Companies that fly drone shows buy their aircraft by the hundred. They need a light show quadcopter that stands in rows on asphalt, takes off by itself and is one bright point of colour seen from below and from the side. Crews of a few people unpack, load and collect whole fleets at night, often in light rain, so packs must change by hand without tools. A person beside the drone must be able to cut all power with no software involved.

Some shows add an effect, fixed by the customer's own bracket. It has its own power and firing module, and needs only a command signal (3.3 V, limited to 10 mA) that is live when the drone is armed. Two such outputs are wanted. The fleet's charging racks take 14.8 V packs with XT60 connectors.

| Need | Target or limit |
|---|---|
| Volume | 4,000 a year |
| Build cost | about €450 |
| Transport case, each compartment | 420 × 420 × 185 mm |
| Mass without effect | 950 g at most |
| Effect carried | 0.12 kg |
| Lit flight without effect | 12 min |
| Hover power without effect or light | 135 W |
| Full thrust, with effect | at least twice the weight |
| Light | at least 800 lm, colour and white |
| Holding position | within 0.1 m |
| Radio range | 800 m |
| Landing, with effect | 1 m/s, nothing but the feet touching |
| Drift into a flat wall, 0.5 m/s | propellers don't touch it |
| Weather | light rain |

## Design

**What the show asks in newtons and watt-hours**

I expect 824 g, of which the battery is 235 g, and size hover at 2.1 N a rotor (0.86 kg) to leave room for growth. With the effect the drone weighs 0.94 × 9.81 = 9.2 N, so the four rotors must give over 18 N. Twelve minutes at 135 W take 27 Wh. A landing at 1 m/s brings ½ × 0.94 × 1² = 0.47 J into the feet.

**1. Discs as large as the case and the power allow**

The propellers are 165 mm across, with motors 184 mm apart. Hover power goes roughly with one over the diameter. A 127 mm propeller would need 135 × 165/127 = 175 W, or 35 Wh, which is more than the pack holds. A 203 mm one, with the same gaps, makes the drone about 457 mm wide, which the case refuses. A 178 mm one would just fit, at 407 mm; I keep 165 mm, which leaves finger room in the case.

**2. Rotors under the arms**

Upright motors on the same arms would put the discs about 122 mm up, level with the crown and the antennas, and the guard far from the feet that brace it. Hung upside down, the discs lie at about 66 mm. The arms are then out of the wash, the seat above each motor sheds rain, and the lamp's cooling plate gets the air. The price is a propeller nut only 56 mm above the ground, where grit flies.

**3. A battery that fits between four discs**

Below the body a pack would take the lamp's place; on top it would lift the antennas. I lay it lengthwise in the body, where it keeps the mass in the middle. The pack is 102.5 × 34 × 35.5 mm with a tapered nose, and the body is hollowed round each disc to leave 3.5 mm at the blade tips.

It holds 14.8 × 2.3 = 34 Wh and slides in through the nose on two runners and between two rails, onto an XT60 plug. Foam pads hold it down, so the contacts don't carry its weight. A tongue in the floor, with a 1.5 mm barb, latches the door; one finger releases it.

**4. Motors without gears**

Each rotor takes 0.065 N m at full duty and gives 5.9 N at 16,200 rpm. A bought 2207 outrunner of 1,300 rpm per volt is rated 0.07 N m. It turns the propeller directly on two 4 × 9 × 4 mm ball bearings. At full duty the four draw about 38 A, at most 52 A on a full pack, within the plug's 60 A and the pack's 30 × 2.3 = 69 A.

**5. Plain tube for arms**

The arm is 12 × 0.8 mm aluminium tube. Even if its drilled root took the whole moment, 6 N × 80 mm = 480 N mm gives about 10 MPa, or 30 MPa at the hole's edge, where 6061-T6 bears about 95 MPa in fatigue. Carbon tube would save some 9 g on the whole drone; the cost aim decides for aluminium.

The body parts at the arms' axis, 94 mm up, so each arm is laid into a half socket instead of being threaded in. A spring pin clocks it in a keyway, a screw runs through that pin, and a turned collar closes the two socket halves.

**6. A lamp cooled by the rotors**

Twelve emitters in four colours (not in the model yet) sit on a 74 mm board against a 1.5 mm aluminium plate, whose corners reach under the discs. A 2 mm air gap above the plate keeps the heat off the battery. An opal dome, 100 mm across, hangs below, where the audience looks; from the side, little but the legs' rods stands before it.

The same plate carries the dome, side pods and legs, and has four free M2.5 nuts for the effect's bracket. That bracket must pass beside the dome, and so takes some of the light.

**7. Feet that give before the dome lands**

The dome clears the ground by 6.5 mm. Four leg frames of 3.4 mm rods act as springs. I estimate 180 N, or 45 N at each hip, and 5.9 mm of sink: ½ × 180 × 0.0059 = 0.53 J, which covers the landing and the weight's own work. Whether the rods bear it isn't shown: 22.5 N on one leg's 35 mm reach gives up to 200 MPa, and damp PA6-GF30 breaks near 115 MPa. The braces' relief must be worked out, or the rods thickened. Ribs under the body back the plate beside the hips.

**8. Two half guards from one mould**

A closed ring would need a tool for a piece about 380 mm square. Instead one bumper wraps two rotors and is about 111 mm deep; turned round, the same piece serves the other side. Its bar, 3.6 × 5 mm, lies level with the blades, at least 8.7 mm outside them. It screws to the motor seats above, and the legs brace it below.

Between the two bumpers, nose and tail would stay open for about 200 mm, and a hand or another drone's corner could reach a blade there. So an end bar, 7 × 3 mm, joins the guards at each end, screwed down on the stubs that the legs brace. Its middle dips to 53 mm above the ground, and the pack, whose underside is 58 mm up, slides out over it. Another drone's round corner at the same height enters the dip by about 10 mm and stays over 30 mm from the blades. One mould serves both ends.

**9. Quiet places for sensors and antennas**

The boards stack on a 30.5 mm square: speed controller, flight controller, navigation. The navigation board, with its compass, is on top, farthest from the motor currents. The flight controller hangs on silicone dampers at an estimated 45 to 60 Hz; the rotors turn at 160 to 270 Hz.

A correcting (RTK) satellite receiver serves the 0.1 m target, with its antenna highest of all. An 868 MHz antenna stands on the tail. The side pods hold the Wi-Fi and identity beacon antennas.

**10. A stop that no processor can overrule**

A latching button on the crown holds the gate voltage of the main switch, so with the button out everything is dead. It is fed from ahead of the lamp's fuse; a lamp fault then can't stop the motors in the air.

**How it is made**

- Injection moulded, since 4,000 sets a year carry the tools: lower body, motor seats, guards, end bars, legs and propellers in PA6-GF30; shell, pods and antenna cover in PC-ABS; deck and battery door in its V0 grade; dome in PC. Walls are mostly 1.3 mm, with draft.
- Arms: sawn and cross-drilled tube. Collars: turned. Plate: laser cut, with pressed-in nuts.
- Foam seals, battery pads and thermal pad: die cut. Dampers: moulded silicone.
- Bought: motors, pack, connectors, antennas, button and fasteners. Machine screws have dry locking patches, because liquid locker cracks polycarbonate.

**Wires**

- Three phase wires run inside each arm, past the pins, to a keyed plug under the speed controller.
- Board leads lie in open loops, so the flight controller can float.
- Shell leads have slack for lifting it.
- The outside effect lead runs above the rotors, tied to its arm.

**Order of assembly**

1. Press the nuts into the plate; add pods, seal and lower body, and screw them together.
2. Fit thermal pad, lamp board, gasket and dome from below; stand the radio antenna on the tail.
3. Build each arm with collar, pins, seat and motor; lay it in its socket.
4. Build the deck with speed controller and battery plug on the bench; plug in the motors and screw it down through the arms.
5. Add flight controller, plug the beacon's lead, then add the navigation board.
6. Close the shell and slide the collars home; fit the satellite antenna and the tail antenna's cover.
7. Fit propellers, guards, end bars, legs and battery.

For service, the shell lifts after two screws and four collars are released. The beacon's plug is reached only with the navigation board off.

**Check against the brief**

- Case: met, 381 × 377 × 164 mm.
- Mass: met on the estimate, 824 g; to be weighed.
- Effect and thrust: 4 × 5.9 / 9.2 = 2.6 times the weight; to be tested.
- Hover power, 135 W: to be tested.
- Twelve minutes: to be tested. Hover and about 13 W of light take 29.6 of 34 Wh, which is tight. A pack worn to 80% holds 27 Wh, or 11 minutes: it needs more capacity, or the buyer's word, still to come, on when packs retire. With the effect I expect about 10 minutes.
- Light, about 900 lm, and the lamp's temperature: to be tested.
- Position, radio range and rain: to be tested.
- Landing: to be tested. Only 0.6 mm remains under the dome, and feet that stick on rough ground load the plate far more than feet that slide. A tilted landing must be worked out too, and the legs made taller if the dome touches.
- Flat wall: the guard meets it first from every side; its strength at 0.5 m/s is to be tested. The blow's 0.12 J must bend the bar less than 8.7 mm, or the bar must grow. The thin bars take no more than a slow touch. The end bars close nose and tail between the bumpers, and the pack still comes out by hand over the front one. Above and below the bars, and through the dip, a hand still reaches the blades, so a card in each transport case, not in the model yet, must tell the crew to keep clear until they stand still, and to reach for the stop button only from straight above. This stays open: the buyer hasn't yet said whether a card is enough or grilles are needed.
- Pack change without tools, 14.8 V and XT60: met, but the two front propellers must first be turned lengthwise. Their tips reach to 9.5 mm from the centreline, and the pack with its door needs 18.4 mm.
- Power cut without software: met.
- Two command outputs: met, one on an arm and one under the plate, each limited to 3.3 V / 330 Ω = 10 mA.
- Cost at 4,000 a year: not costed; parts, tools and labour must be priced before release. The shared guard tool, aluminium tube and bought motors serve it.

design.py (build123d, millimetres) builds the pieces and their assembly, and ends with product, the parts list, where each made piece names the folder of its shop programs. Its other words: bodies: what moves as one, the first standing still; joins: how the copies of a body hold; joints: a tree, each at 0 in the pose drawn; after: joints that move first; holds_by: the pair that keeps a setting, or hand, or load; flexible: thin and springy; stops: copies that meet at the end of a range; cables: drawn only; order: each copy with the way it comes from, and how far; show: about six seconds of the product at work; comes_out: pulls right out; in_place: wound, tied or threaded where it sits; limbs: a latch, tab or flap that bends as part of its piece; yearly: how many are made in a year; spec: the ratings, loads, sizes and flows of such a product; drives: what moves each axis; tools: tool points with their payload; balances: it walks, flies, swims or balances. Part 1 of 2:

FILE: design.py
"""Light show quadcopter: four hanging rotors, a lamp dome, and a guard on each side. The nose points to -x, so -y is its left."""

import math
from functools import cache

from build123d import *


# Layout
MOTOR_XY = 92
REACH = MOTOR_XY * math.sqrt(2)  # centre to motor axis
ARM_ANGLES = (-45, 45, 135, 225)
SEAM = 94  # height of the arms' axes and of the seam between lower body and shell
WALL = 1.3
DRAFT = 1
GAP = 0.2  # between moulded pieces
PILOT_22, CLEAR_22 = 1.75, 2.5  # holes for 2.2 thread-forming screws
PILOT_29, CLEAR_M25, CLEAR_M3, BOARD_HOLE = 2.4, 2.8, 3.4, 3.2
WASHER_D, WASHER_T = 6, 0.5  # captive on the M2.5 screws that bear on polycarbonate or on a board

# Lower body
BODY_L, BODY_W, BODY_R = 115, 86, 30  # width and corners
BODY_DRAFT = 1.5
PLATE_Z, PLATE_T = 53, 1.5
PLATE_TOP = PLATE_Z + PLATE_T
BELLY = PLATE_TOP + 2  # an air gap keeps the lamp's heat off the battery
FLOOR = BELLY + WALL
SCALLOP_R, SCALLOP_Z = 86, 71  # the hollows round the propellers, which narrow above this height
SOCKET = [(40, 16.5), (56, 13.5), (67.3, 11.5)]  # along the arm, radius
SHOULDER_BLEND = 8
SPIGOT_D, SPIGOT_END = 15.6, 70.6
EAR_Y, EAR_D, EAR_T, EAR_BOSS = 46, 11, 1.6, 6.5
LIP_IN, LIP_T, LIP_H, LIP_BREAK = 1, 0.8, 1.4, 36  # a lip stands inside the shell's rim, between the shoulders, and keeps rain out of the seam
PLATE_SCREWS = [(x, y) for x in (-15, 15) for y in (-26, 26)]
BACKING_AT, BACKING_L = 43, 24  # ribs under the belly, which back the heat spreader beside the legs' hips
LAMP_PLUG, LAMP_WINDOW, WINDOW_KERB = (0, 27), (17, 8), 3
EFFECT_X, EFFECT_Z, EFFECT_AT, TIE_AT = -19.5, 78, 96, 86  # the effect lead's plug on the side; its socket and its tie along the arm
LEAD_HOLE = 2.5  # behind each effect plug

# Shell: height, nose, tail, half width, corner radius
HUMP = [(SEAM, -BODY_L / 2, BODY_L / 2, BODY_W / 2, BODY_R), (100, -56.5, 57.2, 42.2, 29.5), (106, -54, 56.8, 40.2, 28), (114, -47.5, 56, 35, 24.5),
        (121, -38.5, 54.5, 26.5, 18.5), (125, -30, 52, 17.5, 12), (126.5, -22, 48, 9.5, 6.5)]
CROWN = HUMP[-1][0]
GNSS_X, GNSS_D, GNSS_Z, GNSS_H = -21.5, 33, 131.5, 32.5
FLARE = [(116.5, 4, 48), (119.5, 4, 45.5), (122.5, 3.5, 42.5), (125.5, 2.3, 39), (128.5, 0.8, 35.4), (GNSS_Z, 0, GNSS_D)]  # the antenna's pad: height, shift toward the tail, diameter
SMA_D, SMA_HOLE = 6.35, 6.5  # SMA bulkhead socket, 1/4-36
BUTTON_X, BUTTON_D, BUTTON_L, BUTTON_TRAVEL = 40.5, 8, 11, 1
TAPE_X, TAPE_W, TAPE_Z, TAPE_T = 16, 25, 105, 0.3

# Radio antenna's housing on the tail
MAST_X, MAST_D, MAST_Z, MAST_TOP = 76.5, 30, 71, 159.5
NECK_W, NECK_Z, BRACKET_TOP, BRACKET_R = 25, 75, 115.5, 2
WELL_FROM, WELL_SLOT, WELL_DRAIN = 56, 2.4, 2  # a bulkhead parts the antenna's well from the body, and the well drains
MAST_SCREWS, MAST_JOINT = [(62.5, y) for y in (-7.6, 7.6)], 105  # two posts reach up into the cover and locate it
DIPOLE_D, DIPOLE_L = 8, 82

# Side pods
POD_W, POD_Y, POD_TOP, POD_R = 33, 57, 82, 8
POD_TAB = 8

# Battery, its door and latch
PACK_L, PACK_W, PACK_H, PACK_X = 102.5, 34, 35.5, -54.5
PACK_NOSE, PACK_LEAD_IN = (9.5, 4.6), (4, 1.8)  # its tapered ends: length, and how far each side comes in
RUNNER_H, RUNNER_Y, RAIL_PLAY = 0.3, 13, 0.15  # two runners on the floor and two rails put the pack in line with its plug
PACK_Z = FLOOR + RUNNER_H
PRESS_PADS, PRESS_PAD, PRESS_T, PRESS_SQUEEZE = [(-28, 0), (20, 0)], (8, 12), 3, 1  # foam holds it down on the runners
PRESS_TOP = PACK_Z + PACK_H + PRESS_T - PRESS_SQUEEZE
DOOR_W, DOOR_BACK, DOOR_PLAY = 37.2, -46.2, 0.8  # the play above and below is more than the pack can lift
GRIP_W, GRIP_H, GRIP_Z, GRIP_X = 18, 16, 70, -65
GRIP_STEM, GRIP_T = 6, 2  # a T from above, behind whose head two fingertips hook
LATCH_ANGLE = 5.3
LATCH_W, LATCH_ROOT, LATCH_TIP, LATCH_BARB, LATCH_PLAY = 18, -40, -67, 1.5, 0.4

# Arms, collars and motor seats
TUBE_D, TUBE_WALL, TUBE_FROM, TUBE_L = 12, 0.8, 45, 70
ARM_SCREW, SEAT_SCREW = 50, 109  # from the centre
SPRING_PIN_D, SPRING_PIN_WALL = 3, 0.3  # each screw passes the wires inside a spring pin
ROOT_PIN_L, ROOT_PIN_TOP = 14, SEAM + TUBE_D / 2 - 0.2  # this one stands out below as a key
COLLAR_BORE, COLLAR_MOUTH, COLLAR_EDGE = SPIGOT_D + 0.2, TUBE_D + 0.2, 0.3
COLLAR_AT, COLLAR_D, COLLAR_L, COLLAR_R, COLLAR_LIP, COLLAR_SCREW = 67.5, 25, 4.5, 1.5, 1.2, 1.8
SEAT_D, SEAT_Z, SEAT_TOP, SEAT_SOCKET_D, SEAT_SOCKET_FROM = 28, 85.5, 102, 15, 103
MOTOR_Z, SEAT_FLOOR = 88.5, 2
CAP_SCREW = 10.3  # each side of the arm

# Motor: 2207 outrunner, four M3 holes on a circle of 16, M5 shaft
BELL_D, MOTOR_H, STUD_L, STUD_D, MOTOR_PCD = 27.9, 19.2, 14, 5, 16
BASE_D, BASE_T, STATOR_D, STACK, STACK_Z, SLOTS, MAGNETS = 24, 3.5, 22, 7, 6.5, 12, 14
SHAFT_D, BEARING_D, BEARING_W, BEARING_Z = 4, 9, 4, (1.5, 11.5)  # two 684 bearings

# Propeller, 6.5 x 3 inches: radius, chord, thickness
PROP_D, PROP_PITCH, HUB_D, HUB_H = 165, 76, 12, 7.5
BLADE = [(4, 7, 3.2), (11, 8.5, 2.8), (20, 12.5, 2.2), (34, 17.5, 1.8), (50, 16.5, 1.5), (66, 13, 1.3), (77, 9, 1.1), (PROP_D / 2 - 0.1, 4.5, 1)]
PROP_BORE, TRAILING_EDGE = STUD_D + 0.1, 0.5
HUB_Z = MOTOR_Z - MOTOR_H - HUB_H
PROP_ANGLES = (0, 80, 0, 172)

# Guard
BAR_X, BAR_Y, BAR_Z, BAR_R, BAR_W, BAR_H = 187, 185, 66.5, 55, 3.6, 5
RAIL_D, RAIL_Z, KNEE_R = 4, 103.5, 6
OUTER_KNEE, OUTER_BEND = (98.5, 77.5), 22.5  # from the motor's axis, height
POST_INSET = 2.6  # the corner posts stand on the bumper's inner side
INNER_X, INNER_Y, INNER_KNEE = 72, 100, (174, 89.5)
ARCH_D, ARCH_ENDS, ARCH_TOP = 3.4, 88, 92.5
CAP_T = 2.4
STUBS = [(BAR_X, -104), (47.5, -BAR_Y)]
STUB_D, STUB_TIP, STUB_Z = 7, 5.6, PLATE_Z
END_T, END_SEAT = 3, BAR_Z + BAR_H / 2 + 0.2  # the end bars stand on the tops of the end stubs
END_UNDER = [(22, 50), (37, 65), (95.3, 65), (99.5, END_SEAT), (115, END_SEAT)]  # an end bar's underside, from its dip below the battery's way outward

# Leg frames
LEG_D, KNUCKLE_D, EYE_D, EYE_T = 3.4, 4, 5.8, 2.6
HIPS, FEET, SKID = [(50, -37), (37, -50)], [(79, -56), (56, -79)], [(98, -69), (58, -100)]
HIP_SCREW, HIP_W = (43.5, -43.5), 7

# Lamp
DOME_D, DOME_Z, DOME_DEPTH, DOME_WALL = 100, 6.5, 44, 1.3
DOME_SCREWS, LUG_D, LUG_T = [(x, y) for x in (-25, 25) for y in (-49, 49)], 7, 2
GASKET_T, GASKET_W, GASKET_SQUEEZE = 2, 3, 0.6  # closed-cell foam
SEAL_D, SEAL_W, SEAL_T = 70, 3.5, 3  # the same foam between heat spreader and belly, round the holes they share
LAMP_D, LAMP_T, PAD_T = 74, 1, 0.5
LAMP_SCREWS, HEAD_HOLE = [(x, y) for x in (-14.5, 14.5) for y in (-14.5, 14.5)], 7  # the plate's own screws bear on metal, through wide holes in pad and board

# Heat spreader
PLATE_QUARTER, PLATE_R = [(DOME_D / 2 + 2, 11), (59, 16), (54.5, 40), (40, 54.5), (POD_W / 2, POD_Y + 2)], 3
CLINCH_HOLE = 4.2  # self-clinching nut M2.5
PAYLOAD_NUTS = [(x, y) for x in (-52.5, 52.5) for y in (-22, 22)]  # free for an effect's bracket
PAYLOAD_PLUG, PAYLOAD_HOLE = (-10.5, 54.8), (-7, 53.9)

# Deck and boards
DECK_T, DECK_EDGE, SADDLE_TOP = 1.2, LIP_IN + LIP_T + 0.3, 102
DECK_TOP = SEAM + DECK_T
STACK_PITCH = 30.5  # the usual square of M3 holes for flight electronics
STACK_HOLES = [(x * STACK_PITCH / 2, y * STACK_PITCH / 2) for x in (-1, 1) for y in (-1, 1)]
ESC_L, ESC_W, ESC_T, ESC_Z = 84, 62, 1.6, 99
FC_L, FC_W, FC_T, FC_Z, FC_X = 64, 52, 1.2, 105, -4
NAV_L, NAV_W, NAV_T, NAV_X = 66, 42, 1, 2
SLEEVE_D, SLEEVE_L = 4.5, 14
NAV_Z = ESC_Z + ESC_T + SLEEVE_L
DAMPER_D, DAMPER_WAIST, DAMPER_BORE, DAMPER_WALL = 10.8, 9.4, 8, 0.6
PHASE_R, PHASE_PITCH, PHASE_HOLE = 35.5, 3.5, 1.9  # MR30 motor connectors under the speed controller
MR30_W, MR30_T, MR30_WALL, MR30_SOCKET_H, MR30_PLUG_H = 11.5, 5.2, 0.7, 10, 7
PLUG_X, PLUG_Z, PLUG_PITCH, PLUG_SCREW = 52, 86, 7.2, 9.5  # XT60 battery plug
PIN_D, PIN_L, PLUG_FACE, PLUG_BACK = 3.5, 7, PACK_X + PACK_L + 0.1, PLUG_X + 3
SUPPLY_X, SUPPLY_HOLE = 31, 2.5  # plated holes for the battery's leads
ESC_CORNER = 42  # from the centre along the arm, clear of the saddles
GH_PITCH, GH_Z, GH_WIRE, COAX_D = 1.25, 2.2, 0.9, 1.13
SIGNALS_Y = -GH_PITCH / 2  # the middle of the lead between speed controller and flight controller
ESC_SIGNALS, FC_SIGNALS, FC_NAV, NAV_FC = (-ESC_L / 2, SIGNALS_Y), (FC_X - FC_L / 2, SIGNALS_Y), (0, -FC_W / 2), (0, -NAV_W / 2)  # the mouths of the boards' JST GH sockets
FC_LAMP, FC_EFFECT, FC_PAYLOAD, FC_BUTTON = (0, FC_W / 2), (-26, -FC_W / 2), (-26, FC_W / 2), (22, -FC_W / 2)
NAV_GNSS, NAV_RADIO, NAV_WIFI, FC_BEACON = (-6, 16), (27, 16), (28.5, -4.5), (22.5, 4.5)  # U.FL sockets
DECK_NOTCH_W, DECK_NOTCH_Y, RADIO_NOTCH = 28, 25, (46, 19)

UP = (Align.CENTER, Align.CENTER, Align.MIN)
DOWN = (Align.CENTER, Align.CENTER, Align.MAX)


def lean(height, angle=DRAFT):
    """How far a drafted wall moves over that height."""
    return height * math.tan(math.radians(angle))


def on_arm(angle, along, across=0, z=SEAM):
    """A point given along and across the arm at that angle."""
    return Vector(along, across, z).rotate(Axis.Z, angle)


def post(x, y, root, tip, d, angle=DRAFT):
    """A round boss or core pin, d across at its tip and drafted toward its root."""
    return Solid.make_cone(d / 2 + lean(abs(tip - root), angle), d / 2, abs(tip - root), Plane((x, y, root), z_dir=(0, 0, tip - root)))


def rod(a, b, d):
    a, b = Vector(a), Vector(b)
    return Solid.make_cylinder(d / 2, (b - a).length, Plane(a, z_dir=b - a))


def slab(low, high):
    """The box between two corners."""
    return Solid.make_box(*(Vector(high) - Vector(low)), Plane(low))


def disc(at, d):
    with BuildSketch() as outline:
        with Locations(at):
            Circle(d / 2)
    return outline.face()


def link(a, b, width):
    """A slot-shaped outline from a to b."""
    way = Vector(b) - Vector(a)
    with BuildSketch() as outline:
        with Locations(Vector(a) + way / 2):
            SlotCenterToCenter(way.length, width, rotation=math.degrees(math.atan2(way.Y, way.X)))
    return outline.face()


@cache
def arm_sockets(inset):
    """The four shoulders from which the arms come out, each with a spigot for its collar; with an inset, the room inside them."""
    (root, wide), middle, (end, narrow) = SOCKET
    with BuildPart() as socket:
        with BuildSketch(Plane.XY.offset(SEAM)):
            with BuildLine():
                flank = [(root, wide - inset), (middle[0], middle[1] - inset), (end - 0.5 - inset, narrow - inset)]
                ThreePointArc(*flank)
                spigot = [(end - inset, 0)] if inset else [(end, SPIGOT_D / 2), (SPIGOT_END, SPIGOT_D / 2), (SPIGOT_END, 0)]
                Polyline(flank[-1], *([(end - inset + 0.2, TUBE_D / 2 - 1), (end - inset + 0.2, 0)] if inset else spigot), (root - 6, 0), flank[0])
            make_face()
        revolve(axis=Axis((0, 0, SEAM), (1, 0, 0)))
    return [socket.part.rotate(Axis.Z, angle) for angle in ARM_ANGLES]


def shouldered(body, inset, keep):
    """The body with the upper or lower halves of the four shoulders blended into it."""
    seam = Plane.XY.offset(SEAM)
    with BuildPart() as whole:
        add(body)
        add([socket.split(seam, keep) for socket in arm_sockets(inset)])
        creases = [edge for edge in new_edges(body, *arm_sockets(inset), combined=whole.part) if abs(edge.center().Z - SEAM) > 0.01]
        fillet(creases, SHOULDER_BLEND + inset)
        split(bisect_by=seam, keep=keep)
    return whole.part


def seam_outline(inset):
    with BuildSketch(Plane.XY.offset(SEAM)) as outline:
        RectangleRounded(BODY_L - 2 * inset, BODY_W - 2 * inset, BODY_R - inset)
    return outline.sketch


def arm_bores():
    return [rod(on_arm(angle, TUBE_FROM - 0.2), on_arm(angle, SPIGOT_END + 1), TUBE_D + 0.05) for angle in ARM_ANGLES]


@cache
def hull(inset, rim=0):
    """The lower body's skin: a drafted bowl, scalloped round the four propellers; with an inset, the room inside it, whose wall thickens by rim toward the seam."""
    depth = SEAM - BELLY - inset
    with BuildPart() as bowl:
        extrude(seam_outline(inset + rim), -depth, taper=BODY_DRAFT - math.degrees(rim / depth))
        with BuildPart(mode=Mode.PRIVATE) as scallop:
            with BuildSketch(Plane.XZ) as flare:
                r, z = SCALLOP_R + inset, SCALLOP_Z + inset * math.tan(math.radians(22.5))
                Polygon((0, PLATE_Z), (r + lean(z - PLATE_Z), PLATE_Z), (r, z), (r - SEAM + z, SEAM), (0, SEAM), align=None)
                fillet(flare.vertices().sort_by_distance((r, z))[0], 4 + inset)
            revolve()
        with PolarLocations(REACH, 4, 45):
            add(scallop.part, mode=Mode.SUBTRACT)
    return bowl.part


def mast_cup(tip, inset, edge):
    """The round housing from the seam to its tip, drafted and with a rounded end."""
    way = math.copysign(1, tip - SEAM)
    with BuildPart() as cup:
        add(post(MAST_X, 0, SEAM, tip - way * inset, MAST_D - 2 * inset - 2 * lean(abs(tip - SEAM) - inset, 0.7), 0.7))
        fillet(cup.edges().filter_by(GeomType.CIRCLE).sort_by(Axis.Z)[-1 if way > 0 else 0], edge - inset)
    return cup.part


def neck(start, tip, inset, edge=0):
    """The block between the tail and the round housing, from the seam to its tip."""
    way = math.copysign(1, tip - SEAM)
    with BuildPart() as block:
        with BuildSketch(Plane.XY.offset(SEAM)):
            with Locations(((start + inset + MAST_X - 6) / 2, 0)):
                RectangleRounded(MAST_X - 6 - start - inset, NECK_W - 2 * inset, 2.5 - inset)
        extrude(amount=tip - way * inset - SEAM, taper=DRAFT)
        if edge:
            fillet(block.edges().group_by(Axis.Z)[-1], edge - inset)
    return block.part


@cache
def lower_skin():
    with BuildPart() as skin:
        add(shouldered(hull(0), 0, Keep.BOTTOM))
        add([mast_cup(MAST_Z, 0, 8), neck(BODY_L / 2 - 6, NECK_Z, 0)])
        for way in (-1, 1):  # ears for the shell's screws; they also hold the pods down
            with BuildSketch(Plane.XY.offset(SEAM)):
                with Locations((0, way * (EAR_Y - 2))):
                    SlotCenterToCenter(4, EAR_BOSS, rotation=90)
            extrude(amount=POD_TOP - SEAM, taper=DRAFT)
    return skin.part


@cache
def lower_room():
    with BuildPart() as room:
        add(shouldered(hull(WALL, LIP_IN + LIP_T - WALL), WALL, Keep.BOTTOM))
        add([mast_cup(MAST_Z, WALL, 8), neck(WELL_FROM, NECK_Z, WALL)])
    return room.part


def door_way(gap=0, play=0):
    """The opening in the nose through which the battery goes; with a gap at the sides and play above and below, the door's share of it."""
    return slab((-80, gap - DOOR_W / 2, FLOOR + play), (DOOR_BACK - gap, DOOR_W / 2 - gap, SEAM - play))


def seam_lip():
    with BuildPart() as lip:
        extrude(seam_outline(LIP_IN), LIP_H, taper=DRAFT)
        extrude(seam_outline(LIP_IN + LIP_T), LIP_H, taper=-DRAFT, mode=Mode.SUBTRACT)
        with BuildSketch(Plane.XY.offset(SEAM)):  # it breaks off at the shoulders and the door
            with PolarLocations(REACH / 2, 4, 45):
                Rectangle(REACH / 2, LIP_BREAK)
            with Locations((-BODY_L / 2, 0)):
                Rectangle(BODY_R, DOOR_W)
        extrude(amount=LIP_H, mode=Mode.SUBTRACT)
    return lip.part


def effect_hole():
    """Through the left wall, behind the effect's plug."""
    return rod((EFFECT_X, 3 - BODY_W / 2, EFFECT_Z), (EFFECT_X, -2 * BODY_W, EFFECT_Z), LEAD_HOLE)


def lower_openings():
    """What is open through the lower body from below: the latch's slots, the ways of the leads, and the well's drain. Slots and notches drain the floor."""
    slots = [slab((-80, way * (LATCH_W / 2 + 0.6) - 0.6, PLATE_Z), (LATCH_ROOT, way * (LATCH_W / 2 + 0.6) + 0.6, FLOOR)) for way in (-1, 1)]
    side = BODY_W / 2 - lean(SEAM - FLOOR, BODY_DRAFT) - WALL - 1.5
    notches = [slab((-2, min(way * side, way * BODY_W), PLATE_Z), (2, max(way * side, way * BODY_W), FLOOR + 2.8)) for way in (-1, 1)]
    drain = post(MAST_X + DIPOLE_D / 2 + 2.6, 0, MAST_Z - 1, MAST_Z + WALL + 0.2, WELL_DRAIN)
    with BuildPart() as window:
        with BuildSketch(Plane.XY.offset(PLATE_Z)):
            with Locations(LAMP_PLUG):
                RectangleRounded(*LAMP_WINDOW, 2)
        extrude(amount=FLOOR + WINDOW_KERB - PLATE_Z, taper=DRAFT)
    return [*slots, *notches, drain, window.part]


def lower_screw_holes():
    """The holes that open downward."""
    plate = [rod((x, y, PLATE_Z), (x, y, PLATE_TOP + 8.8), PILOT_29) for x, y in PLATE_SCREWS]
    mast = [post(x, y, MAST_Z - 1, MAST_JOINT - 2.5, 4.4, 0.6).fuse(rod((x, y, MAST_JOINT - 3), (x, y, MAST_JOINT), CLEAR_22)) for x, y in MAST_SCREWS]
    return plate + mast


def latch():
    """The tongue in the floor whose barb stands before the battery door; a finger presses its tip down."""
    catch = -BODY_L / 2 + lean(SEAM - FLOOR - LATCH_BARB, BODY_DRAFT) - LATCH_PLAY
    with BuildPart() as tongue:
        with BuildSketch(Plane.XZ):
            Polygon((LATCH_ROOT, BELLY), (LATCH_ROOT, FLOOR), (catch, FLOOR), (catch, FLOOR + LATCH_BARB), (catch - 0.8, FLOOR + LATCH_BARB), (catch - 4.2, FLOOR), (LATCH_TIP, FLOOR), (LATCH_TIP, BELLY), align=None)
        extrude(amount=LATCH_W / 2, both=True)
    return tongue.part


@cache
def make_lower_body():
    with BuildPart() as fittings:
        for angle in ARM_ANGLES:  # a saddle and a screw boss under each arm
            at = on_arm(angle, ARM_SCREW)
            add(post(at.X, at.Y, SCALLOP_Z, SEAM - TUBE_D / 2 + 1, 5.6))
            with BuildSketch(Plane(on_arm(angle, ARM_SCREW, 0, SEAM - 2.5), x_dir=on_arm(angle, 1, 0, 0), z_dir=(0, 0, 1))):
                Rectangle(1, TUBE_D + 3)
            extrude(amount=SCALLOP_Z - SEAM, taper=-0.6)
        for x, y in PLATE_SCREWS:
            add(post(x, y, BELLY, PLATE_TOP + 10, 5.8))
        with BuildSketch(Plane.XY.offset(FLOOR + WINDOW_KERB)):  # a kerb keeps water on the floor out of the lamp's window
            with Locations(LAMP_PLUG):
                RectangleRounded(LAMP_WINDOW[0] + 2, LAMP_WINDOW[1] + 2, 3)
        extrude(amount=-WINDOW_KERB - 0.5, taper=-DRAFT)
        for x, y in MAST_SCREWS:
            add(post(x, y, MAST_Z, SEAM, 6.7, 0.6))
        with BuildSketch(Plane.XY.offset(SEAM)):  # webs from those posts to the wall
            with Locations(*[(x, y + math.copysign(3, y)) for x, y in MAST_SCREWS]):
                Rectangle(3, 3)
        extrude(amount=MAST_Z - SEAM, taper=-0.6)
        with BuildSketch(Plane.XY.offset(SEAM)):  # ribs behind the battery's plug, which take the push of the hand
            with Locations((PLUG_BACK + 0.2, -12), (PLUG_BACK + 0.2, 12)):
                Rectangle(2, 0.9, align=(Align.MIN, Align.CENTER))
        extrude(amount=BELLY - SEAM, taper=-0.6)
        for way in (-1, 1):  # rails that guide the battery
            with BuildSketch(Plane.XY.offset(FLOOR + 8)):
                with Locations((0, way * (PACK_W / 2 + RAIL_PLAY + lean(8) + 0.45))):
                    Rectangle(78, 0.9)
            extrude(amount=-8.5, taper=-DRAFT)
        add(post(MAST_X, 0, MAST_Z, MAST_Z + 8, DIPOLE_D + 2.4))
    with BuildPart() as body:
        add(lower_skin())
        add(lower_room() - fittings.part, mode=Mode.SUBTRACT)
        add([door_way(), *arm_bores()], mode=Mode.SUBTRACT)
        add([latch(), seam_lip(), *(post(x, y, SEAM - 1, MAST_JOINT, 6.2, 0.6) for x, y in MAST_SCREWS)])
        for y in (-RUNNER_Y, RUNNER_Y):  # the battery's runners, ramped at the mouth
            with BuildSketch(Plane.XZ.offset(y)):
                Polygon((PACK_X + 1, FLOOR), (PACK_X + PACK_L, FLOOR), (PACK_X + PACK_L, PACK_Z), (PACK_X + 4, PACK_Z), align=None)
            extrude(amount=1, both=True)
        for x, y in PLATE_SCREWS:  # feet on the heat spreader
            add(post(x, y, BELLY + 0.2, PLATE_TOP, 6))
        with BuildSketch(Plane.XY.offset(PLATE_TOP)):
            with PolarLocations(BACKING_AT, 4, 45):
                Rectangle(1.2, BACKING_L)
        extrude(amount=BELLY - PLATE_TOP, taper=-DRAFT)
        add([*lower_openings(), *lower_screw_holes(), effect_hole()], mode=Mode.SUBTRACT)
        with BuildSketch(Plane.XY.offset(NECK_Z + 3.5)):  # the radio's lead drops into this slot in the bulkhead
            with Locations((WELL_FROM, 0)):
                Rectangle(5, WELL_SLOT)
        extrude(amount=SEAM + LIP_H - NECK_Z, taper=-DRAFT, mode=Mode.SUBTRACT)
        with BuildSketch(Plane.XY.offset(ROOT_PIN_TOP - ROOT_PIN_L - 0.2)):  # keyways that grip the root pins, and stop them over the screws' holes
            with PolarLocations(ARM_SCREW + 2, 4, 45):
                SlotCenterToCenter(4, SPRING_PIN_D)
        extrude(amount=TUBE_D / 2, mode=Mode.SUBTRACT)
        for at in [on_arm(angle, ARM_SCREW) for angle in ARM_ANGLES]:
            add(rod((at.X, at.Y, SEAM - 14.8), at, PILOT_22), mode=Mode.SUBTRACT)
        for way in (-1, 1):
            add(rod((0, way * EAR_Y, POD_TOP + 1.2), (0, way * EAR_Y, SEAM), PILOT_22), mode=Mode.SUBTRACT)
        add(post(MAST_X, 0, MAST_Z + 9, MAST_Z + WALL, DIPOLE_D + 0.1, 0.6), mode=Mode.SUBTRACT)
    return body.part


@cache
def hump(inset):
    """The shell's skin; with an inset, the room inside it."""
    with BuildPart() as skin:
        for z, nose, tail, half, corner in HUMP:
            with BuildSketch(Plane.XY.offset(z - inset * (z - SEAM) / (CROWN - SEAM))):
                with Locations(((nose + tail) / 2, 0)):
                    RectangleRounded(tail - nose - 2 * inset, 2 * (half - inset), corner - inset)
        loft()
    return skin.part


def antenna_pad(inset):
    with BuildPart() as pad:
        for z, shift, d in FLARE:
            with BuildSketch(Plane.XY.offset(z - inset)):
                with Locations((GNSS_X + shift, 0)):
                    Circle(d / 2 - inset)
        loft()
    return pad.part


@cache
def upper_skin():
    with BuildPart() as ears:
        with BuildSketch(Plane.XY.offset(SEAM)):
            SlotCenterToCenter(2 * EAR_Y, EAR_D, rotation=90)
        extrude(amount=EAR_T)
        fillet(ears.edges().group_by(Axis.Z)[-1], EAR_T / 2)
    with BuildPart() as skin:
        add([shouldered(hump(0), 0, Keep.TOP), antenna_pad(0), ears.part])
    return skin.part


@cache
def upper_room():
    with BuildPart() as room:
        add([shouldered(hump(WALL), WALL, Keep.TOP), antenna_pad(WALL)])
    return room.part


def lip_rebate():
    """The step in the shell's rim that goes over the lower body's lip."""
    return extrude(seam_outline(LIP_IN - 0.1), LIP_H + 0.1, taper=DRAFT, mode=Mode.PRIVATE)


@cache
def make_shell():
    with BuildPart() as shell:
        add(upper_skin())
        add([upper_room(), lip_rebate(), *arm_bores()], mode=Mode.SUBTRACT)
        with Locations((GNSS_X, 0, GNSS_Z)):
            Cylinder(SMA_HOLE / 2, 8, mode=Mode.SUBTRACT)
        with Locations((BUTTON_X, 0, CROWN)):
            Cylinder(BUTTON_D / 2 + 0.1, 8, mode=Mode.SUBTRACT)
        with Locations((0, -EAR_Y, SEAM), (0, EAR_Y, SEAM)):
            Cylinder(CLEAR_22 / 2, 8, mode=Mode.SUBTRACT)
    return shell.part


def door_skin(inset):
    """The nose's skin; with an inset, the room behind it."""
    return hull(inset) & slab((-80, -25, 0), (DOOR_BACK + 3, 25, SEAM))


def grip_hollows():
    """Where the fingertips go, on each side of the grip's stem."""
    return [slab((GRIP_X + GRIP_T, y, GRIP_Z - GRIP_H), (DOOR_BACK - GAP, y + BODY_W, GRIP_Z + GRIP_H)) for y in (GRIP_STEM / 2, -GRIP_STEM / 2 - BODY_W)]


def grip_core():
    with BuildPart() as core:
        with BuildSketch(Plane.YZ.offset(PACK_X)):
            with Locations((0, GRIP_Z)):
                RectangleRounded(GRIP_STEM - 2 * WALL, GRIP_H - 2 * WALL, 1)
        extrude(amount=GRIP_X + GRIP_T - PACK_X, taper=DRAFT)
    return core.part


@cache
def make_battery_door():
    """Bonded to the pack's end, so that the two come out together but for its grip."""
    with BuildPart() as grip:
        with BuildSketch(Plane.YZ.offset(PACK_X)):
            with Locations((0, GRIP_Z)):
                RectangleRounded(GRIP_W, GRIP_H, 4)
        extrude(amount=GRIP_X - PACK_X, taper=DRAFT)
        fillet(grip.edges().group_by(Axis.X)[0], 1)
        add(grip_hollows(), mode=Mode.SUBTRACT)
    with BuildPart() as skid:  # flush with the pack's underside, so that the latch's barb finds no gap to catch in
        add(slab((-80, 1 - LATCH_W / 2, PACK_Z), (PACK_X, LATCH_W / 2 - 1, PACK_Z + WALL)))
        add(door_skin(0), mode=Mode.INTERSECT)
    with BuildPart() as door:
        add([door_skin(0) & door_way(GAP, DOOR_PLAY), grip.part])
        add([door_skin(WALL), grip_core()], mode=Mode.SUBTRACT)
        add(skid.part)
        for z in (GRIP_Z - GRIP_H / 2 - 0.5, GRIP_Z + GRIP_H / 2 + 0.5, SEAM - 6):  # ribs whose faces take the adhesive
            with BuildSketch(Plane.YZ.offset(PACK_X)):
                with Locations((0, z)):
                    Rectangle(22, 1.2)
            extrude(amount=-BODY_L / 2 + lean(SEAM - z, BODY_DRAFT) + WALL / 2 - PACK_X, taper=-DRAFT)
    return door.part


def make_battery_pad():
    with BuildPart() as pad:
        with BuildSketch():
            RectangleRounded(*PRESS_PAD, 2)
        extrude(amount=PRESS_T)
    return pad.part


def pod_skin(inset):
    with BuildPart() as skin:
        with BuildSketch(Plane.XY.offset(PLATE_TOP)) as plan:
            with Locations((0, -POD_Y / 2 - 10 + inset / 2)):
                Rectangle(POD_W - 2 * inset, POD_Y - 20 - inset)
            fillet(plan.vertices().group_by(Axis.Y)[0], POD_R - inset)
        extrude(amount=POD_TOP - inset - PLATE_TOP, taper=DRAFT)
        fillet(skin.edges().group_by(Axis.Z)[-1].sort_by(Axis.Y)[:-1], POD_R - 1.5 - inset)
    return skin.part


def pod_back():
    """The lower body's side, against which the pod stands."""
    return Plane((0, -BODY_W / 2 - 0.1, SEAM), x_dir=(1, 0, 0), z_dir=Vector(0, -1, 0).rotate(Axis.X, BODY_DRAFT))


@cache
def make_pod():
    """The cover of a Wi-Fi antenna; its tab stands in the heat spreader."""
    with BuildPart() as pod:
        add(pod_skin(0))
        add(pod_skin(WALL), mode=Mode.SUBTRACT)
        split(bisect_by=pod_back())
        with Locations((0, WALL / 2 - POD_Y, PLATE_TOP)):
            Box(POD_TAB, WALL, PLATE_T, align=DOWN)
    return pod.part


def mast_skin(inset):
    with BuildPart() as skin:
        add([mast_cup(MAST_TOP, inset, 4), neck(BODY_L / 2 + GAP, BRACKET_TOP, inset, BRACKET_R)])
    return skin.part


@cache
def make_antenna_cover():
    with BuildPart() as cover:
        add(mast_skin(0))
        add(mast_skin(WALL), mode=Mode.SUBTRACT)
        for x, y in MAST_SCREWS:
            add(post(x, y, BRACKET_TOP - WALL / 2, MAST_JOINT, 4.5, 0.6))
            add(post(x, y, MAST_JOINT, BRACKET_TOP - 2.5, PILOT_22 - 0.1, 0.6), mode=Mode.SUBTRACT)
    return cover.part


def make_marker_tape():
    with BuildPart() as tape:
        add(hump(-TAPE_T) & slab((TAPE_X - TAPE_W / 2, -BODY_W, TAPE_Z), (TAPE_X + TAPE_W / 2, 4, 200)))
        add(hump(0), mode=Mode.SUBTRACT)
    return tape.part


def make_arm():
    with BuildPart() as arm:
        with BuildSketch(Plane.YZ):
            Circle(TUBE_D / 2)
            Circle(TUBE_D / 2 - TUBE_WALL, mode=Mode.SUBTRACT)
        extrude(amount=TUBE_L)
        with Locations((ARM_SCREW - TUBE_FROM, 0), (SEAT_SCREW - TUBE_FROM, 0)):
            Cylinder(SPRING_PIN_D / 2, 2 * TUBE_D, mode=Mode.SUBTRACT)
    return arm.part


def make_collar():
    """Holds the halves of a socket together, and its set screw presses them onto the arm; z runs outward along the arm, and the set screw lies toward -x."""
    bore, lip, edge = COLLAR_BORE / 2, COLLAR_MOUTH / 2, COLLAR_EDGE
    with BuildPart() as collar:
        with BuildSketch(Plane.XZ) as profile:
            Polygon((bore + edge, 0), (COLLAR_D / 2 - edge, 0), (COLLAR_D / 2, edge), (COLLAR_D / 2, COLLAR_L), (lip, COLLAR_L), (lip, COLLAR_L - COLLAR_LIP), (bore, COLLAR_L - COLLAR_LIP), (bore, edge), align=None)
            fillet(profile.vertices().sort_by_distance((COLLAR_D / 2, COLLAR_L))[0], COLLAR_R)
        revolve()
        add(rod((0, 0, COLLAR_SCREW), (-COLLAR_D, 0, COLLAR_SCREW), 2), mode=Mode.SUBTRACT)  # M2
    return collar.part


def seat_socket_bore():
    """The arm's seat with its lead-in, two shallow grooves for the ends of the spring pin, and the way of the wires behind it."""
    mouth, end, r = SEAT_SOCKET_FROM - REACH, TUBE_FROM + TUBE_L - REACH, TUBE_D / 2 + 0.075
    with BuildPart() as bore:
        with BuildSketch():
            Polygon((mouth, 0), (2.6 - SEAT_D / 2, 0), (2.6 - SEAT_D / 2, 3.5), (end, 3.5), (end, r), (mouth + 0.8, r), (mouth, r + 0.4), align=None)
        revolve(axis=Axis.X)
        add(slab((mouth, -SPRING_PIN_D / 2 - 0.1, -r - 0.1), (SEAT_SCREW - REACH + SPRING_PIN_D / 2 + 0.1, SPRING_PIN_D / 2 + 0.1, r + 0.1)))
    return bore.part


@cache
def make_motor_seat():
    """The origin is where the axes of arm and motor cross; the arm comes from -x."""
    top, foot, under, screw = SEAT_TOP - SEAM, SEAT_Z - SEAM, MOTOR_Z - SEAM, SEAT_SCREW - REACH
    r = SEAT_D / 2
    with BuildPart() as seat:
        with BuildSketch(Plane.XZ):
            Polygon((0, foot), (r, foot), (r + lean(top), 0), (r, top), (0, top), align=None)
        revolve()
        add(rod((SEAT_SOCKET_FROM - REACH, 0, 0), (-5, 0, 0), SEAT_SOCKET_D))
        add([post(screw, 0, 0, top - 0.2, 5), post(screw, 0, 0, -11.8, 4.6)])
        with BuildPart(mode=Mode.PRIVATE) as well:
            add(post(0, 0, top, under + SEAT_FLOOR, SEAT_D - 2 * WALL - 0.4))
            for y in (-CAP_SCREW, CAP_SCREW):
                with BuildSketch(Plane.XY.offset(top)):
                    with Locations((0, y * 1.2)):
                        SlotCenterToCenter(abs(y) * 0.4, 4.4, rotation=90)
                extrude(amount=under - top, taper=-0.6, mode=Mode.SUBTRACT)
        add([well.part, post(0, 0, foot, under, BASE_D + 0.6), seat_socket_bore()], mode=Mode.SUBTRACT)
        with BuildSketch(Plane.XY.offset(under)):
            Circle(4)  # the shaft's end turns here
            with PolarLocations(MOTOR_PCD / 2, 4, 45):
                Circle(3.2 / 2)
            with Locations((-9.4, 0)):
                RectangleRounded(3.8, 5.6, 1)  # for the wires
        extrude(amount=SEAT_FLOOR, mode=Mode.SUBTRACT)
        for y in (-CAP_SCREW, CAP_SCREW):
            add(post(0, y, top, top - 9, PILOT_22 - 0.1, 0.6), mode=Mode.SUBTRACT)
        add([rod((screw, 0, 0), (screw, 0, top), CLEAR_22), rod((screw, 0, 0), (screw, 0, -11.8), PILOT_22)], mode=Mode.SUBTRACT)
    return seat.part


def guard_rails():
    """The rear half's outer and inner rail: each one's upright plane, and its corners in that plane."""
    foot = Vector(BAR_X - MOTOR_XY, BAR_R - BAR_Y + MOTOR_XY)
    outer = Plane((MOTOR_XY, -MOTOR_XY, 0), x_dir=foot, z_dir=foot.cross(Vector(0, 0, 1)))
    inner = Plane((INNER_X, 0, 0), x_dir=(0, -1, 0), z_dir=(-1, 0, 0))
    return [(outer, [(SEAT_D / 2 + 2.5, RAIL_Z), (OUTER_BEND, RAIL_Z), OUTER_KNEE, (foot.length - POST_INSET, BAR_Z)]),
            (inner, [(INNER_Y - 1, RAIL_Z), (INNER_Y + 3, RAIL_Z), INNER_KNEE, (BAR_Y, BAR_Z)])]


def bumper_path():
    with BuildLine(Plane.XY.offset(BAR_Z)) as path:
        end = STUBS[0][1]
        FilletPolyline((-BAR_X, end), (-BAR_X, -BAR_Y), (BAR_X, -BAR_Y), (BAR_X, end), radius=BAR_R)
    return path.wire()


def arch_path():
    with BuildLine(Plane.XZ.offset(INNER_KNEE[0] - 1)) as path:
        ThreePointArc((-INNER_X, ARCH_ENDS), (0, ARCH_TOP), (INNER_X, ARCH_ENDS))
    return path.wire()


def rail_path(plane, corners):
    with BuildLine(plane) as path:
        FilletPolyline(*corners, radius=KNEE_R)
    return path.wire()


def cap_outline():
    """The outlines that make up the lid of the rear left motor seat, and the ears from which the rails start."""
    plane, corners = guard_rails()[0]
    start, motor = plane.from_local_coords(corners[0]), (MOTOR_XY, -MOTOR_XY)
    return [disc(motor, SEAT_D), *(link(motor, tip, RAIL_D + 2) for tip in ((INNER_X, 1 - INNER_Y), (start.X, start.Y)))]


def stub_cores():
    """The side stubs are cored out above their threads; the end stubs also take the end bars' screws, from above"""
    return [post(way * x, y, BAR_Z + BAR_H, STUB_Z + 8, 3) for x, y in STUBS[1:] for way in (-1, 1)]


@cache
def make_guard():
    """The left guard; the right one is the same piece turned round."""
    with BuildPart() as side:
        with BuildSketch(Plane.XY.offset(SEAT_TOP)):
            add(cap_outline())
        extrude(amount=CAP_T)
        for plane, corners in guard_rails():
            path = rail_path(plane, corners)
            with BuildSketch(Plane(path @ 0, z_dir=path % 0)):
                Circle(RAIL_D / 2)
            sweep(path=path)
            with Locations(path @ 0):
                Sphere(RAIL_D / 2 + 0.15)
            with Locations(path @ 1):
                Sphere(RAIL_D / 2 + 0.04)
        with Locations(*[on_arm(-45, REACH, across, SEAT_TOP) for across in (-CAP_SCREW, CAP_SCREW)]):
            Cylinder(CLEAR_22 / 2, 4 * CAP_T, mode=Mode.SUBTRACT)
    with BuildPart() as guard:
        path = bumper_path()
        with BuildSketch(Plane(path @ 0, x_dir=(1, 0, 0), z_dir=path % 0)) as section:
            Polygon((BAR_W / 2, 0), (BAR_W / 2 - 0.4, BAR_H / 2), (0.4 - BAR_W / 2, BAR_H / 2), (-BAR_W / 2, 0), (0.4 - BAR_W / 2, -BAR_H / 2), (BAR_W / 2 - 0.4, -BAR_H / 2), align=None)
            fillet([corner for corner in section.vertices() if abs(corner.Y) > 1], 1.2)
        sweep(path=path)
        add([side.part, side.part.mirror(Plane.YZ)])
        path = arch_path()
        with BuildSketch(Plane(path @ 0, z_dir=path % 0)):
            Circle(ARCH_D / 2)
        sweep(path=path)
        for x, y in [(way * x, y) for x, y in STUBS for way in (-1, 1)]:
            with Locations((x, y, BAR_Z)):
                Cone(STUB_TIP / 2, STUB_D / 2, BAR_Z - STUB_Z, align=DOWN)
                Cone(STUB_D / 2, STUB_TIP / 2, BAR_H / 2 + 0.2, align=UP)
            add(rod((x, y, STUB_Z), (x, y, BAR_Z + BAR_H), PILOT_22), mode=Mode.SUBTRACT)
        add(stub_cores(), mode=Mode.SUBTRACT)
    return guard.part


@cache
def make_end_bar():
    """Joins the guards behind the tail; turned round, the same piece crosses the nose, where the battery goes out over its dip."""
    half = [*END_UNDER, *((y - END_T * math.tan(math.radians(22.5)), z + END_T) for y, z in reversed(END_UNDER))]
    with BuildPart() as bar:
        with BuildSketch(Plane.YZ.offset(BAR_X)) as profile:
            Polygon(*half, *((-y, z) for y, z in reversed(half)), align=None)
            fillet(profile.vertices(), 1)
        extrude(amount=STUB_D, both=True)
        with BuildSketch(Plane.XY.offset(END_UNDER[0][1] - 1)):
            with Locations((BAR_X, 0)):
                SlotCenterToCenter(-2 * STUBS[0][1], STUB_D, rotation=90)
        extrude(amount=30, taper=DRAFT, mode=Mode.INTERSECT)
        with Locations((BAR_X, STUBS[0][1], END_SEAT), (BAR_X, -STUBS[0][1], END_SEAT)):
            Cylinder(CLEAR_22 / 2, 4 * END_T, mode=Mode.SUBTRACT)
    return bar.part


def leg_rods():
    """The rods of the rear left leg frame, which is of the right hand, end to end."""
    low, high = KNUCKLE_D / 2, STUB_Z - EYE_T + 0.3
    rods = [((*SKID[0], low), (*SKID[1], low))]
    for hip, foot, skid, stub in zip(HIPS, FEET, SKID, STUBS):
        beside = Vector(stub) + (Vector(skid) - Vector(stub)).normalized() * (EYE_D / 2 + 1.2)
        chain = [(*hip, high), (*foot, low), (*skid, low), (beside.X, beside.Y, high)]
        rods += zip(chain, chain[1:])
    return rods


def leg_pads():
    """The outlines that make up the hip pad and the two eyes that screw to the guard."""
    tips = [Vector(x, y) for _, (x, y, z) in leg_rods() if z > KNUCKLE_D]
    middle = link(*((Vector(hip) + Vector(HIP_SCREW)) / 2 for hip in HIPS), HIP_W)
    return [middle, *(link(a, b, KNUCKLE_D + 0.2) for a, b in (HIPS, *zip(tips, STUBS))), *(disc(stub, EYE_D) for stub in STUBS)]


@cache
def make_right_legs():
    with BuildPart() as legs:
        with BuildSketch(Plane.XY.offset(STUB_Z)):
            add(leg_pads())
        extrude(amount=-EYE_T)
        for a, b in leg_rods():
            add(rod(a, b, LEG_D))
        with Locations(*sorted({end for ends in leg_rods() for end in ends})):
            Sphere(KNUCKLE_D / 2)
        with Locations(*[(x, y, STUB_Z) for x, y in STUBS]):
            Cylinder(CLEAR_22 / 2, 4 * EYE_T, mode=Mode.SUBTRACT)
        with Locations((*HIP_SCREW, STUB_Z)):
            Cylinder(CLEAR_M25 / 2, 4 * EYE_T, mode=Mode.SUBTRACT)
    return legs.part


def make_left_legs():
    with BuildPart() as legs:
        add(mirror(make_right_legs(), Plane.YZ, mode=Mode.PRIVATE))
    return legs.part


def blade_plane(radius):
    """The plane of the blade's section at that radius, and the slope of its chord."""
    slope = min(PROP_PITCH / (2 * math.pi * radius), 0.45)
    return Plane((radius, 0, HUB_H / 2), x_dir=(0, 1, 0), z_dir=(1, 0, 0)), slope


@cache
def make_ccw_propeller():
    """Turns anticlockwise, seen from above; the hub's lower face is at z = 0."""
    with BuildPart() as blade:
        for radius, chord, thick in BLADE:
            plane, slope = blade_plane(radius)
            at = lambda u, up: (u * chord / 2, u * chord / 2 * slope + up * thick)
            tail = TRAILING_EDGE / 2 / thick
            with BuildSketch(plane):
                with BuildLine():  # a round leading edge and a thin trailing edge
                    Bezier(at(1, 0), at(1, 0.8), at(0.3, 0.95), at(-0.5, 0.8), at(-1, tail))
                    Line(at(-1, tail), at(-1, -tail))
                    Bezier(at(-1, -tail), at(-0.5, -0.25), at(0.3, -0.25), at(1, -0.5), at(1, 0))
                make_face()
        loft()
    with BuildPart() as propeller:
        with BuildSketch(Plane.XZ):
            waist = HUB_D / 2 + lean(HUB_H / 2, 2)
            Polygon((0, 0), (HUB_D / 2, 0), (waist, HUB_H / 2), (HUB_D / 2, HUB_H), (0, HUB_H), align=None)
        revolve()
        with PolarLocations(0, 2):
            add(blade.part)
        Cylinder(PROP_BORE / 2, 3 * HUB_H, mode=Mode.SUBTRACT)
    return propeller.part


def make_cw_propeller():
    with BuildPart() as propeller:
        add(mirror(make_ccw_propeller(), Plane.XZ, mode=Mode.PRIVATE))
    return propeller.part


DOME_RIM = PLATE_Z - GASKET_T + GASKET_SQUEEZE


def dome_skin(inset):
    r, equator = DOME_D / 2 - inset, DOME_Z + DOME_DEPTH
    flange = 0 if inset else GASKET_W - DOME_WALL - 0.6
    with BuildPart() as skin:
        with BuildSketch(Plane.XZ):
            with BuildLine():
                bowl = EllipticalCenterArc((0, equator), r, DOME_DEPTH - inset, start_angle=270, arc_size=88)
                lip = [(r + flange, (bowl @ 1).Y + 2.2), (r + flange, DOME_RIM)] if flange else [(r + 0.1, DOME_RIM)]
                Polyline(bowl @ 1, *lip, (0, DOME_RIM), bowl @ 0)
            make_face()
        revolve()
    return skin.part


@cache
def make_dome():
    with BuildPart() as dome:
        add(dome_skin(0))
        with BuildSketch(Plane.XY.offset(DOME_RIM)):
            for x, y in DOME_SCREWS:
                with Locations((0.95 * x, 0.95 * y)):
                    SlotCenterToCenter(0.1 * math.hypot(x, y), LUG_D, rotation=math.degrees(math.atan2(y, x)))
        extrude(amount=-LUG_T)
        add(dome_skin(DOME_WALL), mode=Mode.SUBTRACT)
        with Locations(*[(x, y, DOME_RIM) for x, y in DOME_SCREWS]):
            Cylinder(WASHER_D / 2 + 0.2, PLATE_Z - DOME_RIM, align=UP)  # stops that set the gasket's squeeze
            Cylinder(CLEAR_M25 / 2, 3 * LUG_T, mode=Mode.SUBTRACT)
    return dome.part


HIP_SCREWS = [(x * HIP_SCREW[0], y * HIP_SCREW[1]) for x in (-1, 1) for y in (-1, 1)]
CLINCH_NUTS = DOME_SCREWS + HIP_SCREWS + LAMP_SCREWS + PAYLOAD_NUTS


def lamp_holes(plate_screw, lamp_screw):
    """The screws' holes and the plug's window, which heat spreader and pad share."""
    with BuildSketch() as holes:
        with Locations(*PLATE_SCREWS):
            Circle(plate_screw / 2)
        with Locations(*LAMP_SCREWS):
            Circle(lamp_screw / 2)
        with Locations(LAMP_PLUG):
            RectangleRounded(*LAMP_WINDOW, 2)
    return holes.sketch


@cache
def make_heat_spreader():
    """Carries lamp, dome, pods, legs and payload; its wings stand in the propellers' wash, and leave room for the latch"""
    half = [*((x, -y) for x, y in reversed(PLATE_QUARTER)), *PLATE_QUARTER]
    with BuildPart() as plate:
        with BuildSketch() as blank:
            Polygon(*half, *((-x, -y) for x, y in half), align=None)
            fillet(blank.vertices(), PLATE_R)
            add(lamp_holes(CLEAR_M3, CLINCH_HOLE), mode=Mode.SUBTRACT)
            with Locations(*DOME_SCREWS, *HIP_SCREWS, *PAYLOAD_NUTS):
                Circle(CLINCH_HOLE / 2, mode=Mode.SUBTRACT)
            with Locations((0, POD_Y - WALL / 2), (0, WALL / 2 - POD_Y)):
                Rectangle(POD_TAB + 0.4, WALL + 0.4, mode=Mode.SUBTRACT)
            with Locations(PAYLOAD_HOLE):
                Circle(LEAD_HOLE / 2, mode=Mode.SUBTRACT)
        extrude(amount=PLATE_T)
    return plate.part


def make_gasket():
    with BuildPart() as gasket:
        Cylinder(DOME_D / 2 + GASKET_W / 2, GASKET_T, align=UP)
        Cylinder(DOME_D / 2 - GASKET_W / 2, GASKET_T, align=UP, mode=Mode.SUBTRACT)
    return gasket.part


def make_belly_seal():
    with BuildPart() as seal:
        Cylinder(SEAL_D / 2 + SEAL_W / 2, SEAL_T, align=UP)
        Cylinder(SEAL_D / 2 - SEAL_W / 2, SEAL_T, align=UP, mode=Mode.SUBTRACT)
    return seal.part


def make_thermal_pad():
    with BuildPart() as pad:
        with BuildSketch():
            Circle(LAMP_D / 2)
            add(lamp_holes(HEAD_HOLE, CLEAR_M25), mode=Mode.SUBTRACT)
        extrude(amount=PAD_T)
    return pad.part


def make_lamp_board():
    with BuildPart() as board:
        with BuildSketch():
            Circle(LAMP_D / 2)
            with Locations(*LAMP_SCREWS):
                Circle(CLEAR_M25 / 2, mode=Mode.SUBTRACT)
            with Locations(*PLATE_SCREWS):
                Circle(HEAD_HOLE / 2, mode=Mode.SUBTRACT)
        extrude(amount=LAMP_T)
    return board.part


def deck_saddles(d):
    return [rod(on_arm(angle, TUBE_FROM + 0.5), on_arm(angle, ARM_SCREW + 4), d) for angle in ARM_ANGLES]


def pad_pockets(wall):
    """The pockets of the battery's pads; with a wall, the bosses that hold them."""
    with BuildPart() as pockets:
        with BuildSketch(Plane.XY.offset(PRESS_TOP + wall)):
            with Locations(*PRESS_PADS):
                RectangleRounded(*(size + 1 + 2 * wall for size in PRESS_PAD), 2.5 + wall)
        extrude(amount=SEAM - PRESS_TOP - wall, taper=-2 * DRAFT)
    return pockets.part


@cache
def make_deck():
    """Roofs the battery's tunnel, clamps the arms and carries the boards"""
    with BuildPart() as deck:
        with BuildSketch(Plane.XY.offset(SEAM)):
            RectangleRounded(BODY_L - 2 * DECK_EDGE, BODY_W - 2 * DECK_EDGE, BODY_R - DECK_EDGE)
            with PolarLocations(TUBE_FROM + 6, 4, 45):
                RectangleRounded(38, TUBE_D + 0.4, 2, mode=Mode.SUBTRACT)  # for the arms and the motors' connectors
            with Locations((0, BODY_W / 2), (0, -BODY_W / 2)):  # open notches, so that no lead has to be threaded: those that go down,
                RectangleRounded(DECK_NOTCH_W, BODY_W - 2 * DECK_NOTCH_Y, 4, mode=Mode.SUBTRACT)
            with Locations((BODY_L / 2, RADIO_NOTCH[1])):  # the radio's,
                SlotCenterToCenter(BODY_L - 2 * RADIO_NOTCH[0], 4, mode=Mode.SUBTRACT)
            with Locations((BODY_L / 2, 0)):  # and the battery plug's
                RectangleRounded(BODY_L - 2 * PLUG_X + 4.4, PLUG_PITCH + 4.4, 2, mode=Mode.SUBTRACT)
            with Locations((PLUG_X, -PLUG_SCREW), (PLUG_X, PLUG_SCREW)):
                Circle(CLEAR_M25 / 2, mode=Mode.SUBTRACT)
        extrude(amount=DECK_T)
        add([pad_pockets(DECK_T), *deck_saddles(TUBE_D + 3)])
        add(pad_pockets(0), mode=Mode.SUBTRACT)
        for at in [on_arm(angle, ARM_SCREW) for angle in ARM_ANGLES]:
            add(post(at.X, at.Y, SEAM, SADDLE_TOP, 5.4))
        for x, y in STACK_HOLES:
            add(post(x, y, SEAM, ESC_Z, 7))
        for y in (-STACK_PITCH / 2, STACK_PITCH / 2):  # ribs under the boards and on to the battery's plug
            add(slab((-28, y - 0.5, DECK_TOP), (PLUG_BACK, y + 0.5, DECK_TOP + 2)))
        split(bisect_by=Plane.XY.offset(SEAM))
        add([rod(on_arm(angle, TUBE_FROM), on_arm(angle, ARM_SCREW + 5), TUBE_D) for angle in ARM_ANGLES], mode=Mode.SUBTRACT)
        with Locations(*[on_arm(angle, ARM_SCREW) for angle in ARM_ANGLES]):
            Cylinder(CLEAR_22 / 2, 20, mode=Mode.SUBTRACT)
        for x, y in STACK_HOLES:  # for M3 heat-set inserts
            add(post(x, y, ESC_Z, SEAM, 3.9, 0.6), mode=Mode.SUBTRACT)
    return deck.part


def make_speed_controller():
    """Four channels on one board"""
    with BuildPart() as board:
        with BuildSketch():
            Rectangle(ESC_L, ESC_W)
            Rectangle(2 * ESC_CORNER, 2 * ESC_CORNER, rotation=45, mode=Mode.INTERSECT)
            with Locations(*STACK_HOLES):
                Circle(BOARD_HOLE / 2, mode=Mode.SUBTRACT)
            with Locations((SUPPLY_X, -PLUG_PITCH / 2), (SUPPLY_X, PLUG_PITCH / 2)):
                Circle(SUPPLY_HOLE / 2, mode=Mode.SUBTRACT)
            with PolarLocations(PHASE_R, 4, 45), GridLocations(0, PHASE_PITCH, 1, 3):
                Circle(PHASE_HOLE / 2, mode=Mode.SUBTRACT)
        extrude(amount=ESC_T)
    return board.part


def make_flight_controller():
    with BuildPart() as board:
        with BuildSketch():
            with Locations((FC_X, 0)):
                RectangleRounded(FC_L, FC_W, 3)
            with Locations(*STACK_HOLES):
                Circle(DAMPER_WAIST / 2, mode=Mode.SUBTRACT)
        extrude(amount=FC_T)
    return board.part


def make_navigation_board():
    with BuildPart() as board:
        with BuildSketch():
            with Locations((NAV_X, 0)):
                RectangleRounded(NAV_L, NAV_W, 4)
            with Locations(*STACK_HOLES):
                Circle(BOARD_HOLE / 2, mode=Mode.SUBTRACT)
        extrude(amount=NAV_T)
    return board.part

DAMPER_GROOVE, DAMPER_WEB = FC_Z - ESC_Z - ESC_T, SLEEVE_L - 1 - DAMPER_WALL


def make_damper():
    """A sleeve on the spacer, a thin web, and a skirt that hangs clear of the sleeve and carries the flight controller: 30 Shore A, 1.9 N/mm, which puts the board at 45 to 60 Hz"""
    bore, clear, waist, flange = SLEEVE_D / 2, DAMPER_BORE / 2, DAMPER_WAIST / 2, DAMPER_D / 2
    wall, low, high, web = DAMPER_WALL, DAMPER_GROOVE, DAMPER_GROOVE + FC_T, DAMPER_WEB
    with BuildPart() as damper:
        with BuildSketch(Plane.XZ):
            Polygon((bore, 0), (bore + wall, 0), (bore + wall, web), (clear, web), (clear, low - 0.8), (flange, low - 0.8), (flange, low), (waist, low), (waist, high), (flange, high),
                    (flange, high + 0.8), (clear + wall, high + 1.6), (clear + wall, web + wall), (bore + wall, web + wall), (bore + wall, SLEEVE_L), (bore, SLEEVE_L), align=None)
        revolve()
    return damper.part


def ring(outside, bore, height, z=0):
    with BuildPart() as part:
        with BuildSketch(Plane.XY.offset(z)):
            Circle(outside / 2)
            Circle(bore / 2, mode=Mode.SUBTRACT)
        extrude(amount=height)
    return part.part


def make_motor_base():
    """The motor's pieces stand on its mounting face, with the shaft toward +z."""
    top = BEARING_Z[1] + BEARING_W
    with BuildPart() as base:
        with BuildSketch():
            Circle(BASE_D / 2)
            with PolarLocations(BASE_D / 2, 4):
                Circle(4.5, mode=Mode.SUBTRACT)
            with PolarLocations(MOTOR_PCD / 2, 4, 45):
                Circle(3 / 2, mode=Mode.SUBTRACT)
        extrude(amount=BASE_T)
        Cylinder(BEARING_D / 2 + 1, top, align=UP)
        Cylinder(BEARING_D / 2 - 0.6, top, align=UP, mode=Mode.SUBTRACT)
        Cylinder(BEARING_D / 2, BEARING_Z[0] + BEARING_W, align=UP, mode=Mode.SUBTRACT)
        with Locations((0, 0, top)):
            Cylinder(BEARING_D / 2, BEARING_W, align=DOWN, mode=Mode.SUBTRACT)
    return base.part


@cache
def make_motor_stator():
    with BuildPart() as stator:
        with BuildSketch(Plane.XY.offset(STACK_Z)):
            Circle(STATOR_D / 2)
            Circle(STATOR_D / 2 - 0.8, mode=Mode.SUBTRACT)
            with PolarLocations(STATOR_D / 2, SLOTS, 180 / SLOTS):
                Rectangle(3, 1.2, mode=Mode.SUBTRACT)
            with PolarLocations(8.4, SLOTS):
                Rectangle(4.2, 1.5)
            Circle(6.7)
            Circle(BEARING_D / 2 + 1, mode=Mode.SUBTRACT)
        extrude(amount=STACK)
    return stator.part


def make_motor_windings():
    with BuildPart() as coil:
        with BuildSketch(Plane.YZ.offset(6.9)):
            with Locations((0, STACK_Z + STACK / 2)):
                RectangleRounded(3.4, STACK + 3, 1.4)
                Rectangle(1.5, STACK, mode=Mode.SUBTRACT)
        extrude(amount=3.1)
    with BuildPart() as windings:
        with PolarLocations(0, SLOTS):
            add(coil.part)
        add(ring(19.6, 15, 1.2, STACK_Z - 2.3))  # the links between the coils
    return windings.part


def make_motor_magnets():
    with BuildPart() as magnets:
        with BuildSketch(Plane.XY.offset(STACK_Z - 0.5)):
            Circle(BELL_D / 2 - 1)
            Circle(STATOR_D / 2 + 0.25, mode=Mode.SUBTRACT)
            with PolarLocations(STATOR_D / 2 + 0.7, MAGNETS):
                Rectangle(2, 1.1, mode=Mode.SUBTRACT)
        extrude(amount=STACK + 1)
    return magnets.part


def make_motor_bell():
    r, rim, hub = BELL_D / 2, BASE_T + 0.1, BEARING_Z[1] + BEARING_W
    with BuildPart() as bell:
        with BuildSketch(Plane.XZ) as profile:
            Polygon((r - 1, rim), (r, rim), (r, MOTOR_H - 0.5), (6, MOTOR_H - 0.5), (5.5, MOTOR_H), (SHAFT_D / 2, MOTOR_H), (SHAFT_D / 2, hub), (2.7, hub), (3.2, hub + 1.5), (r - 1, hub + 1.5), align=None)
            fillet(profile.vertices().sort_by_distance((r, MOTOR_H))[0], 1.2)
        revolve()
        with BuildSketch(Plane.XY.offset(hub + 1)):
            with PolarLocations(9.2, 6):
                RectangleRounded(4.8, 5.4, 1.6)  # air windows
        extrude(amount=4, mode=Mode.SUBTRACT)
    return bell.part


def make_motor_shaft():
    with BuildPart() as shaft:
        add(rod((0, 0, 0.2), (0, 0, MOTOR_H), SHAFT_D))
        add(rod((0, 0, MOTOR_H), (0, 0, MOTOR_H + STUD_L), STUD_D))
        chamfer(shaft.edges().group_by(Axis.Z)[-1], 0.5)
        add(ring(SHAFT_D + 1, 3.2, 0.6, BEARING_Z[0] - 0.6), mode=Mode.SUBTRACT)
    return shaft.part


def make_motor_clip():
    with BuildPart() as clip:
        add(ring(6, 3.2, 0.6))
        with Locations((3, 0)):
            Box(4, 2.4, 2, mode=Mode.SUBTRACT)
    return clip.part


def make_bearing_outer():
    with BuildPart() as outer:
        add([ring(BEARING_D, 7.6, BEARING_W), ring(7.6, 5.7, BEARING_W - 0.6, 0.3)])
    return outer.part


def make_bearing_inner():
    return ring(5.6, SHAFT_D, BEARING_W)


def xt60_shroud(gap):
    """The section of an XT60 shroud; two cut corners key it."""
    with BuildSketch() as shroud:
        for grow, mode in ((gap, Mode.ADD), (-0.9 - gap, Mode.SUBTRACT)):
            with BuildSketch(mode=mode) as wall:
                Rectangle(15.5 + 2 * grow, 8 + 2 * grow)
                chamfer(wall.vertices().group_by(Axis.X)[0], 2.6 + 0.6 * grow)
    return shroud.sketch
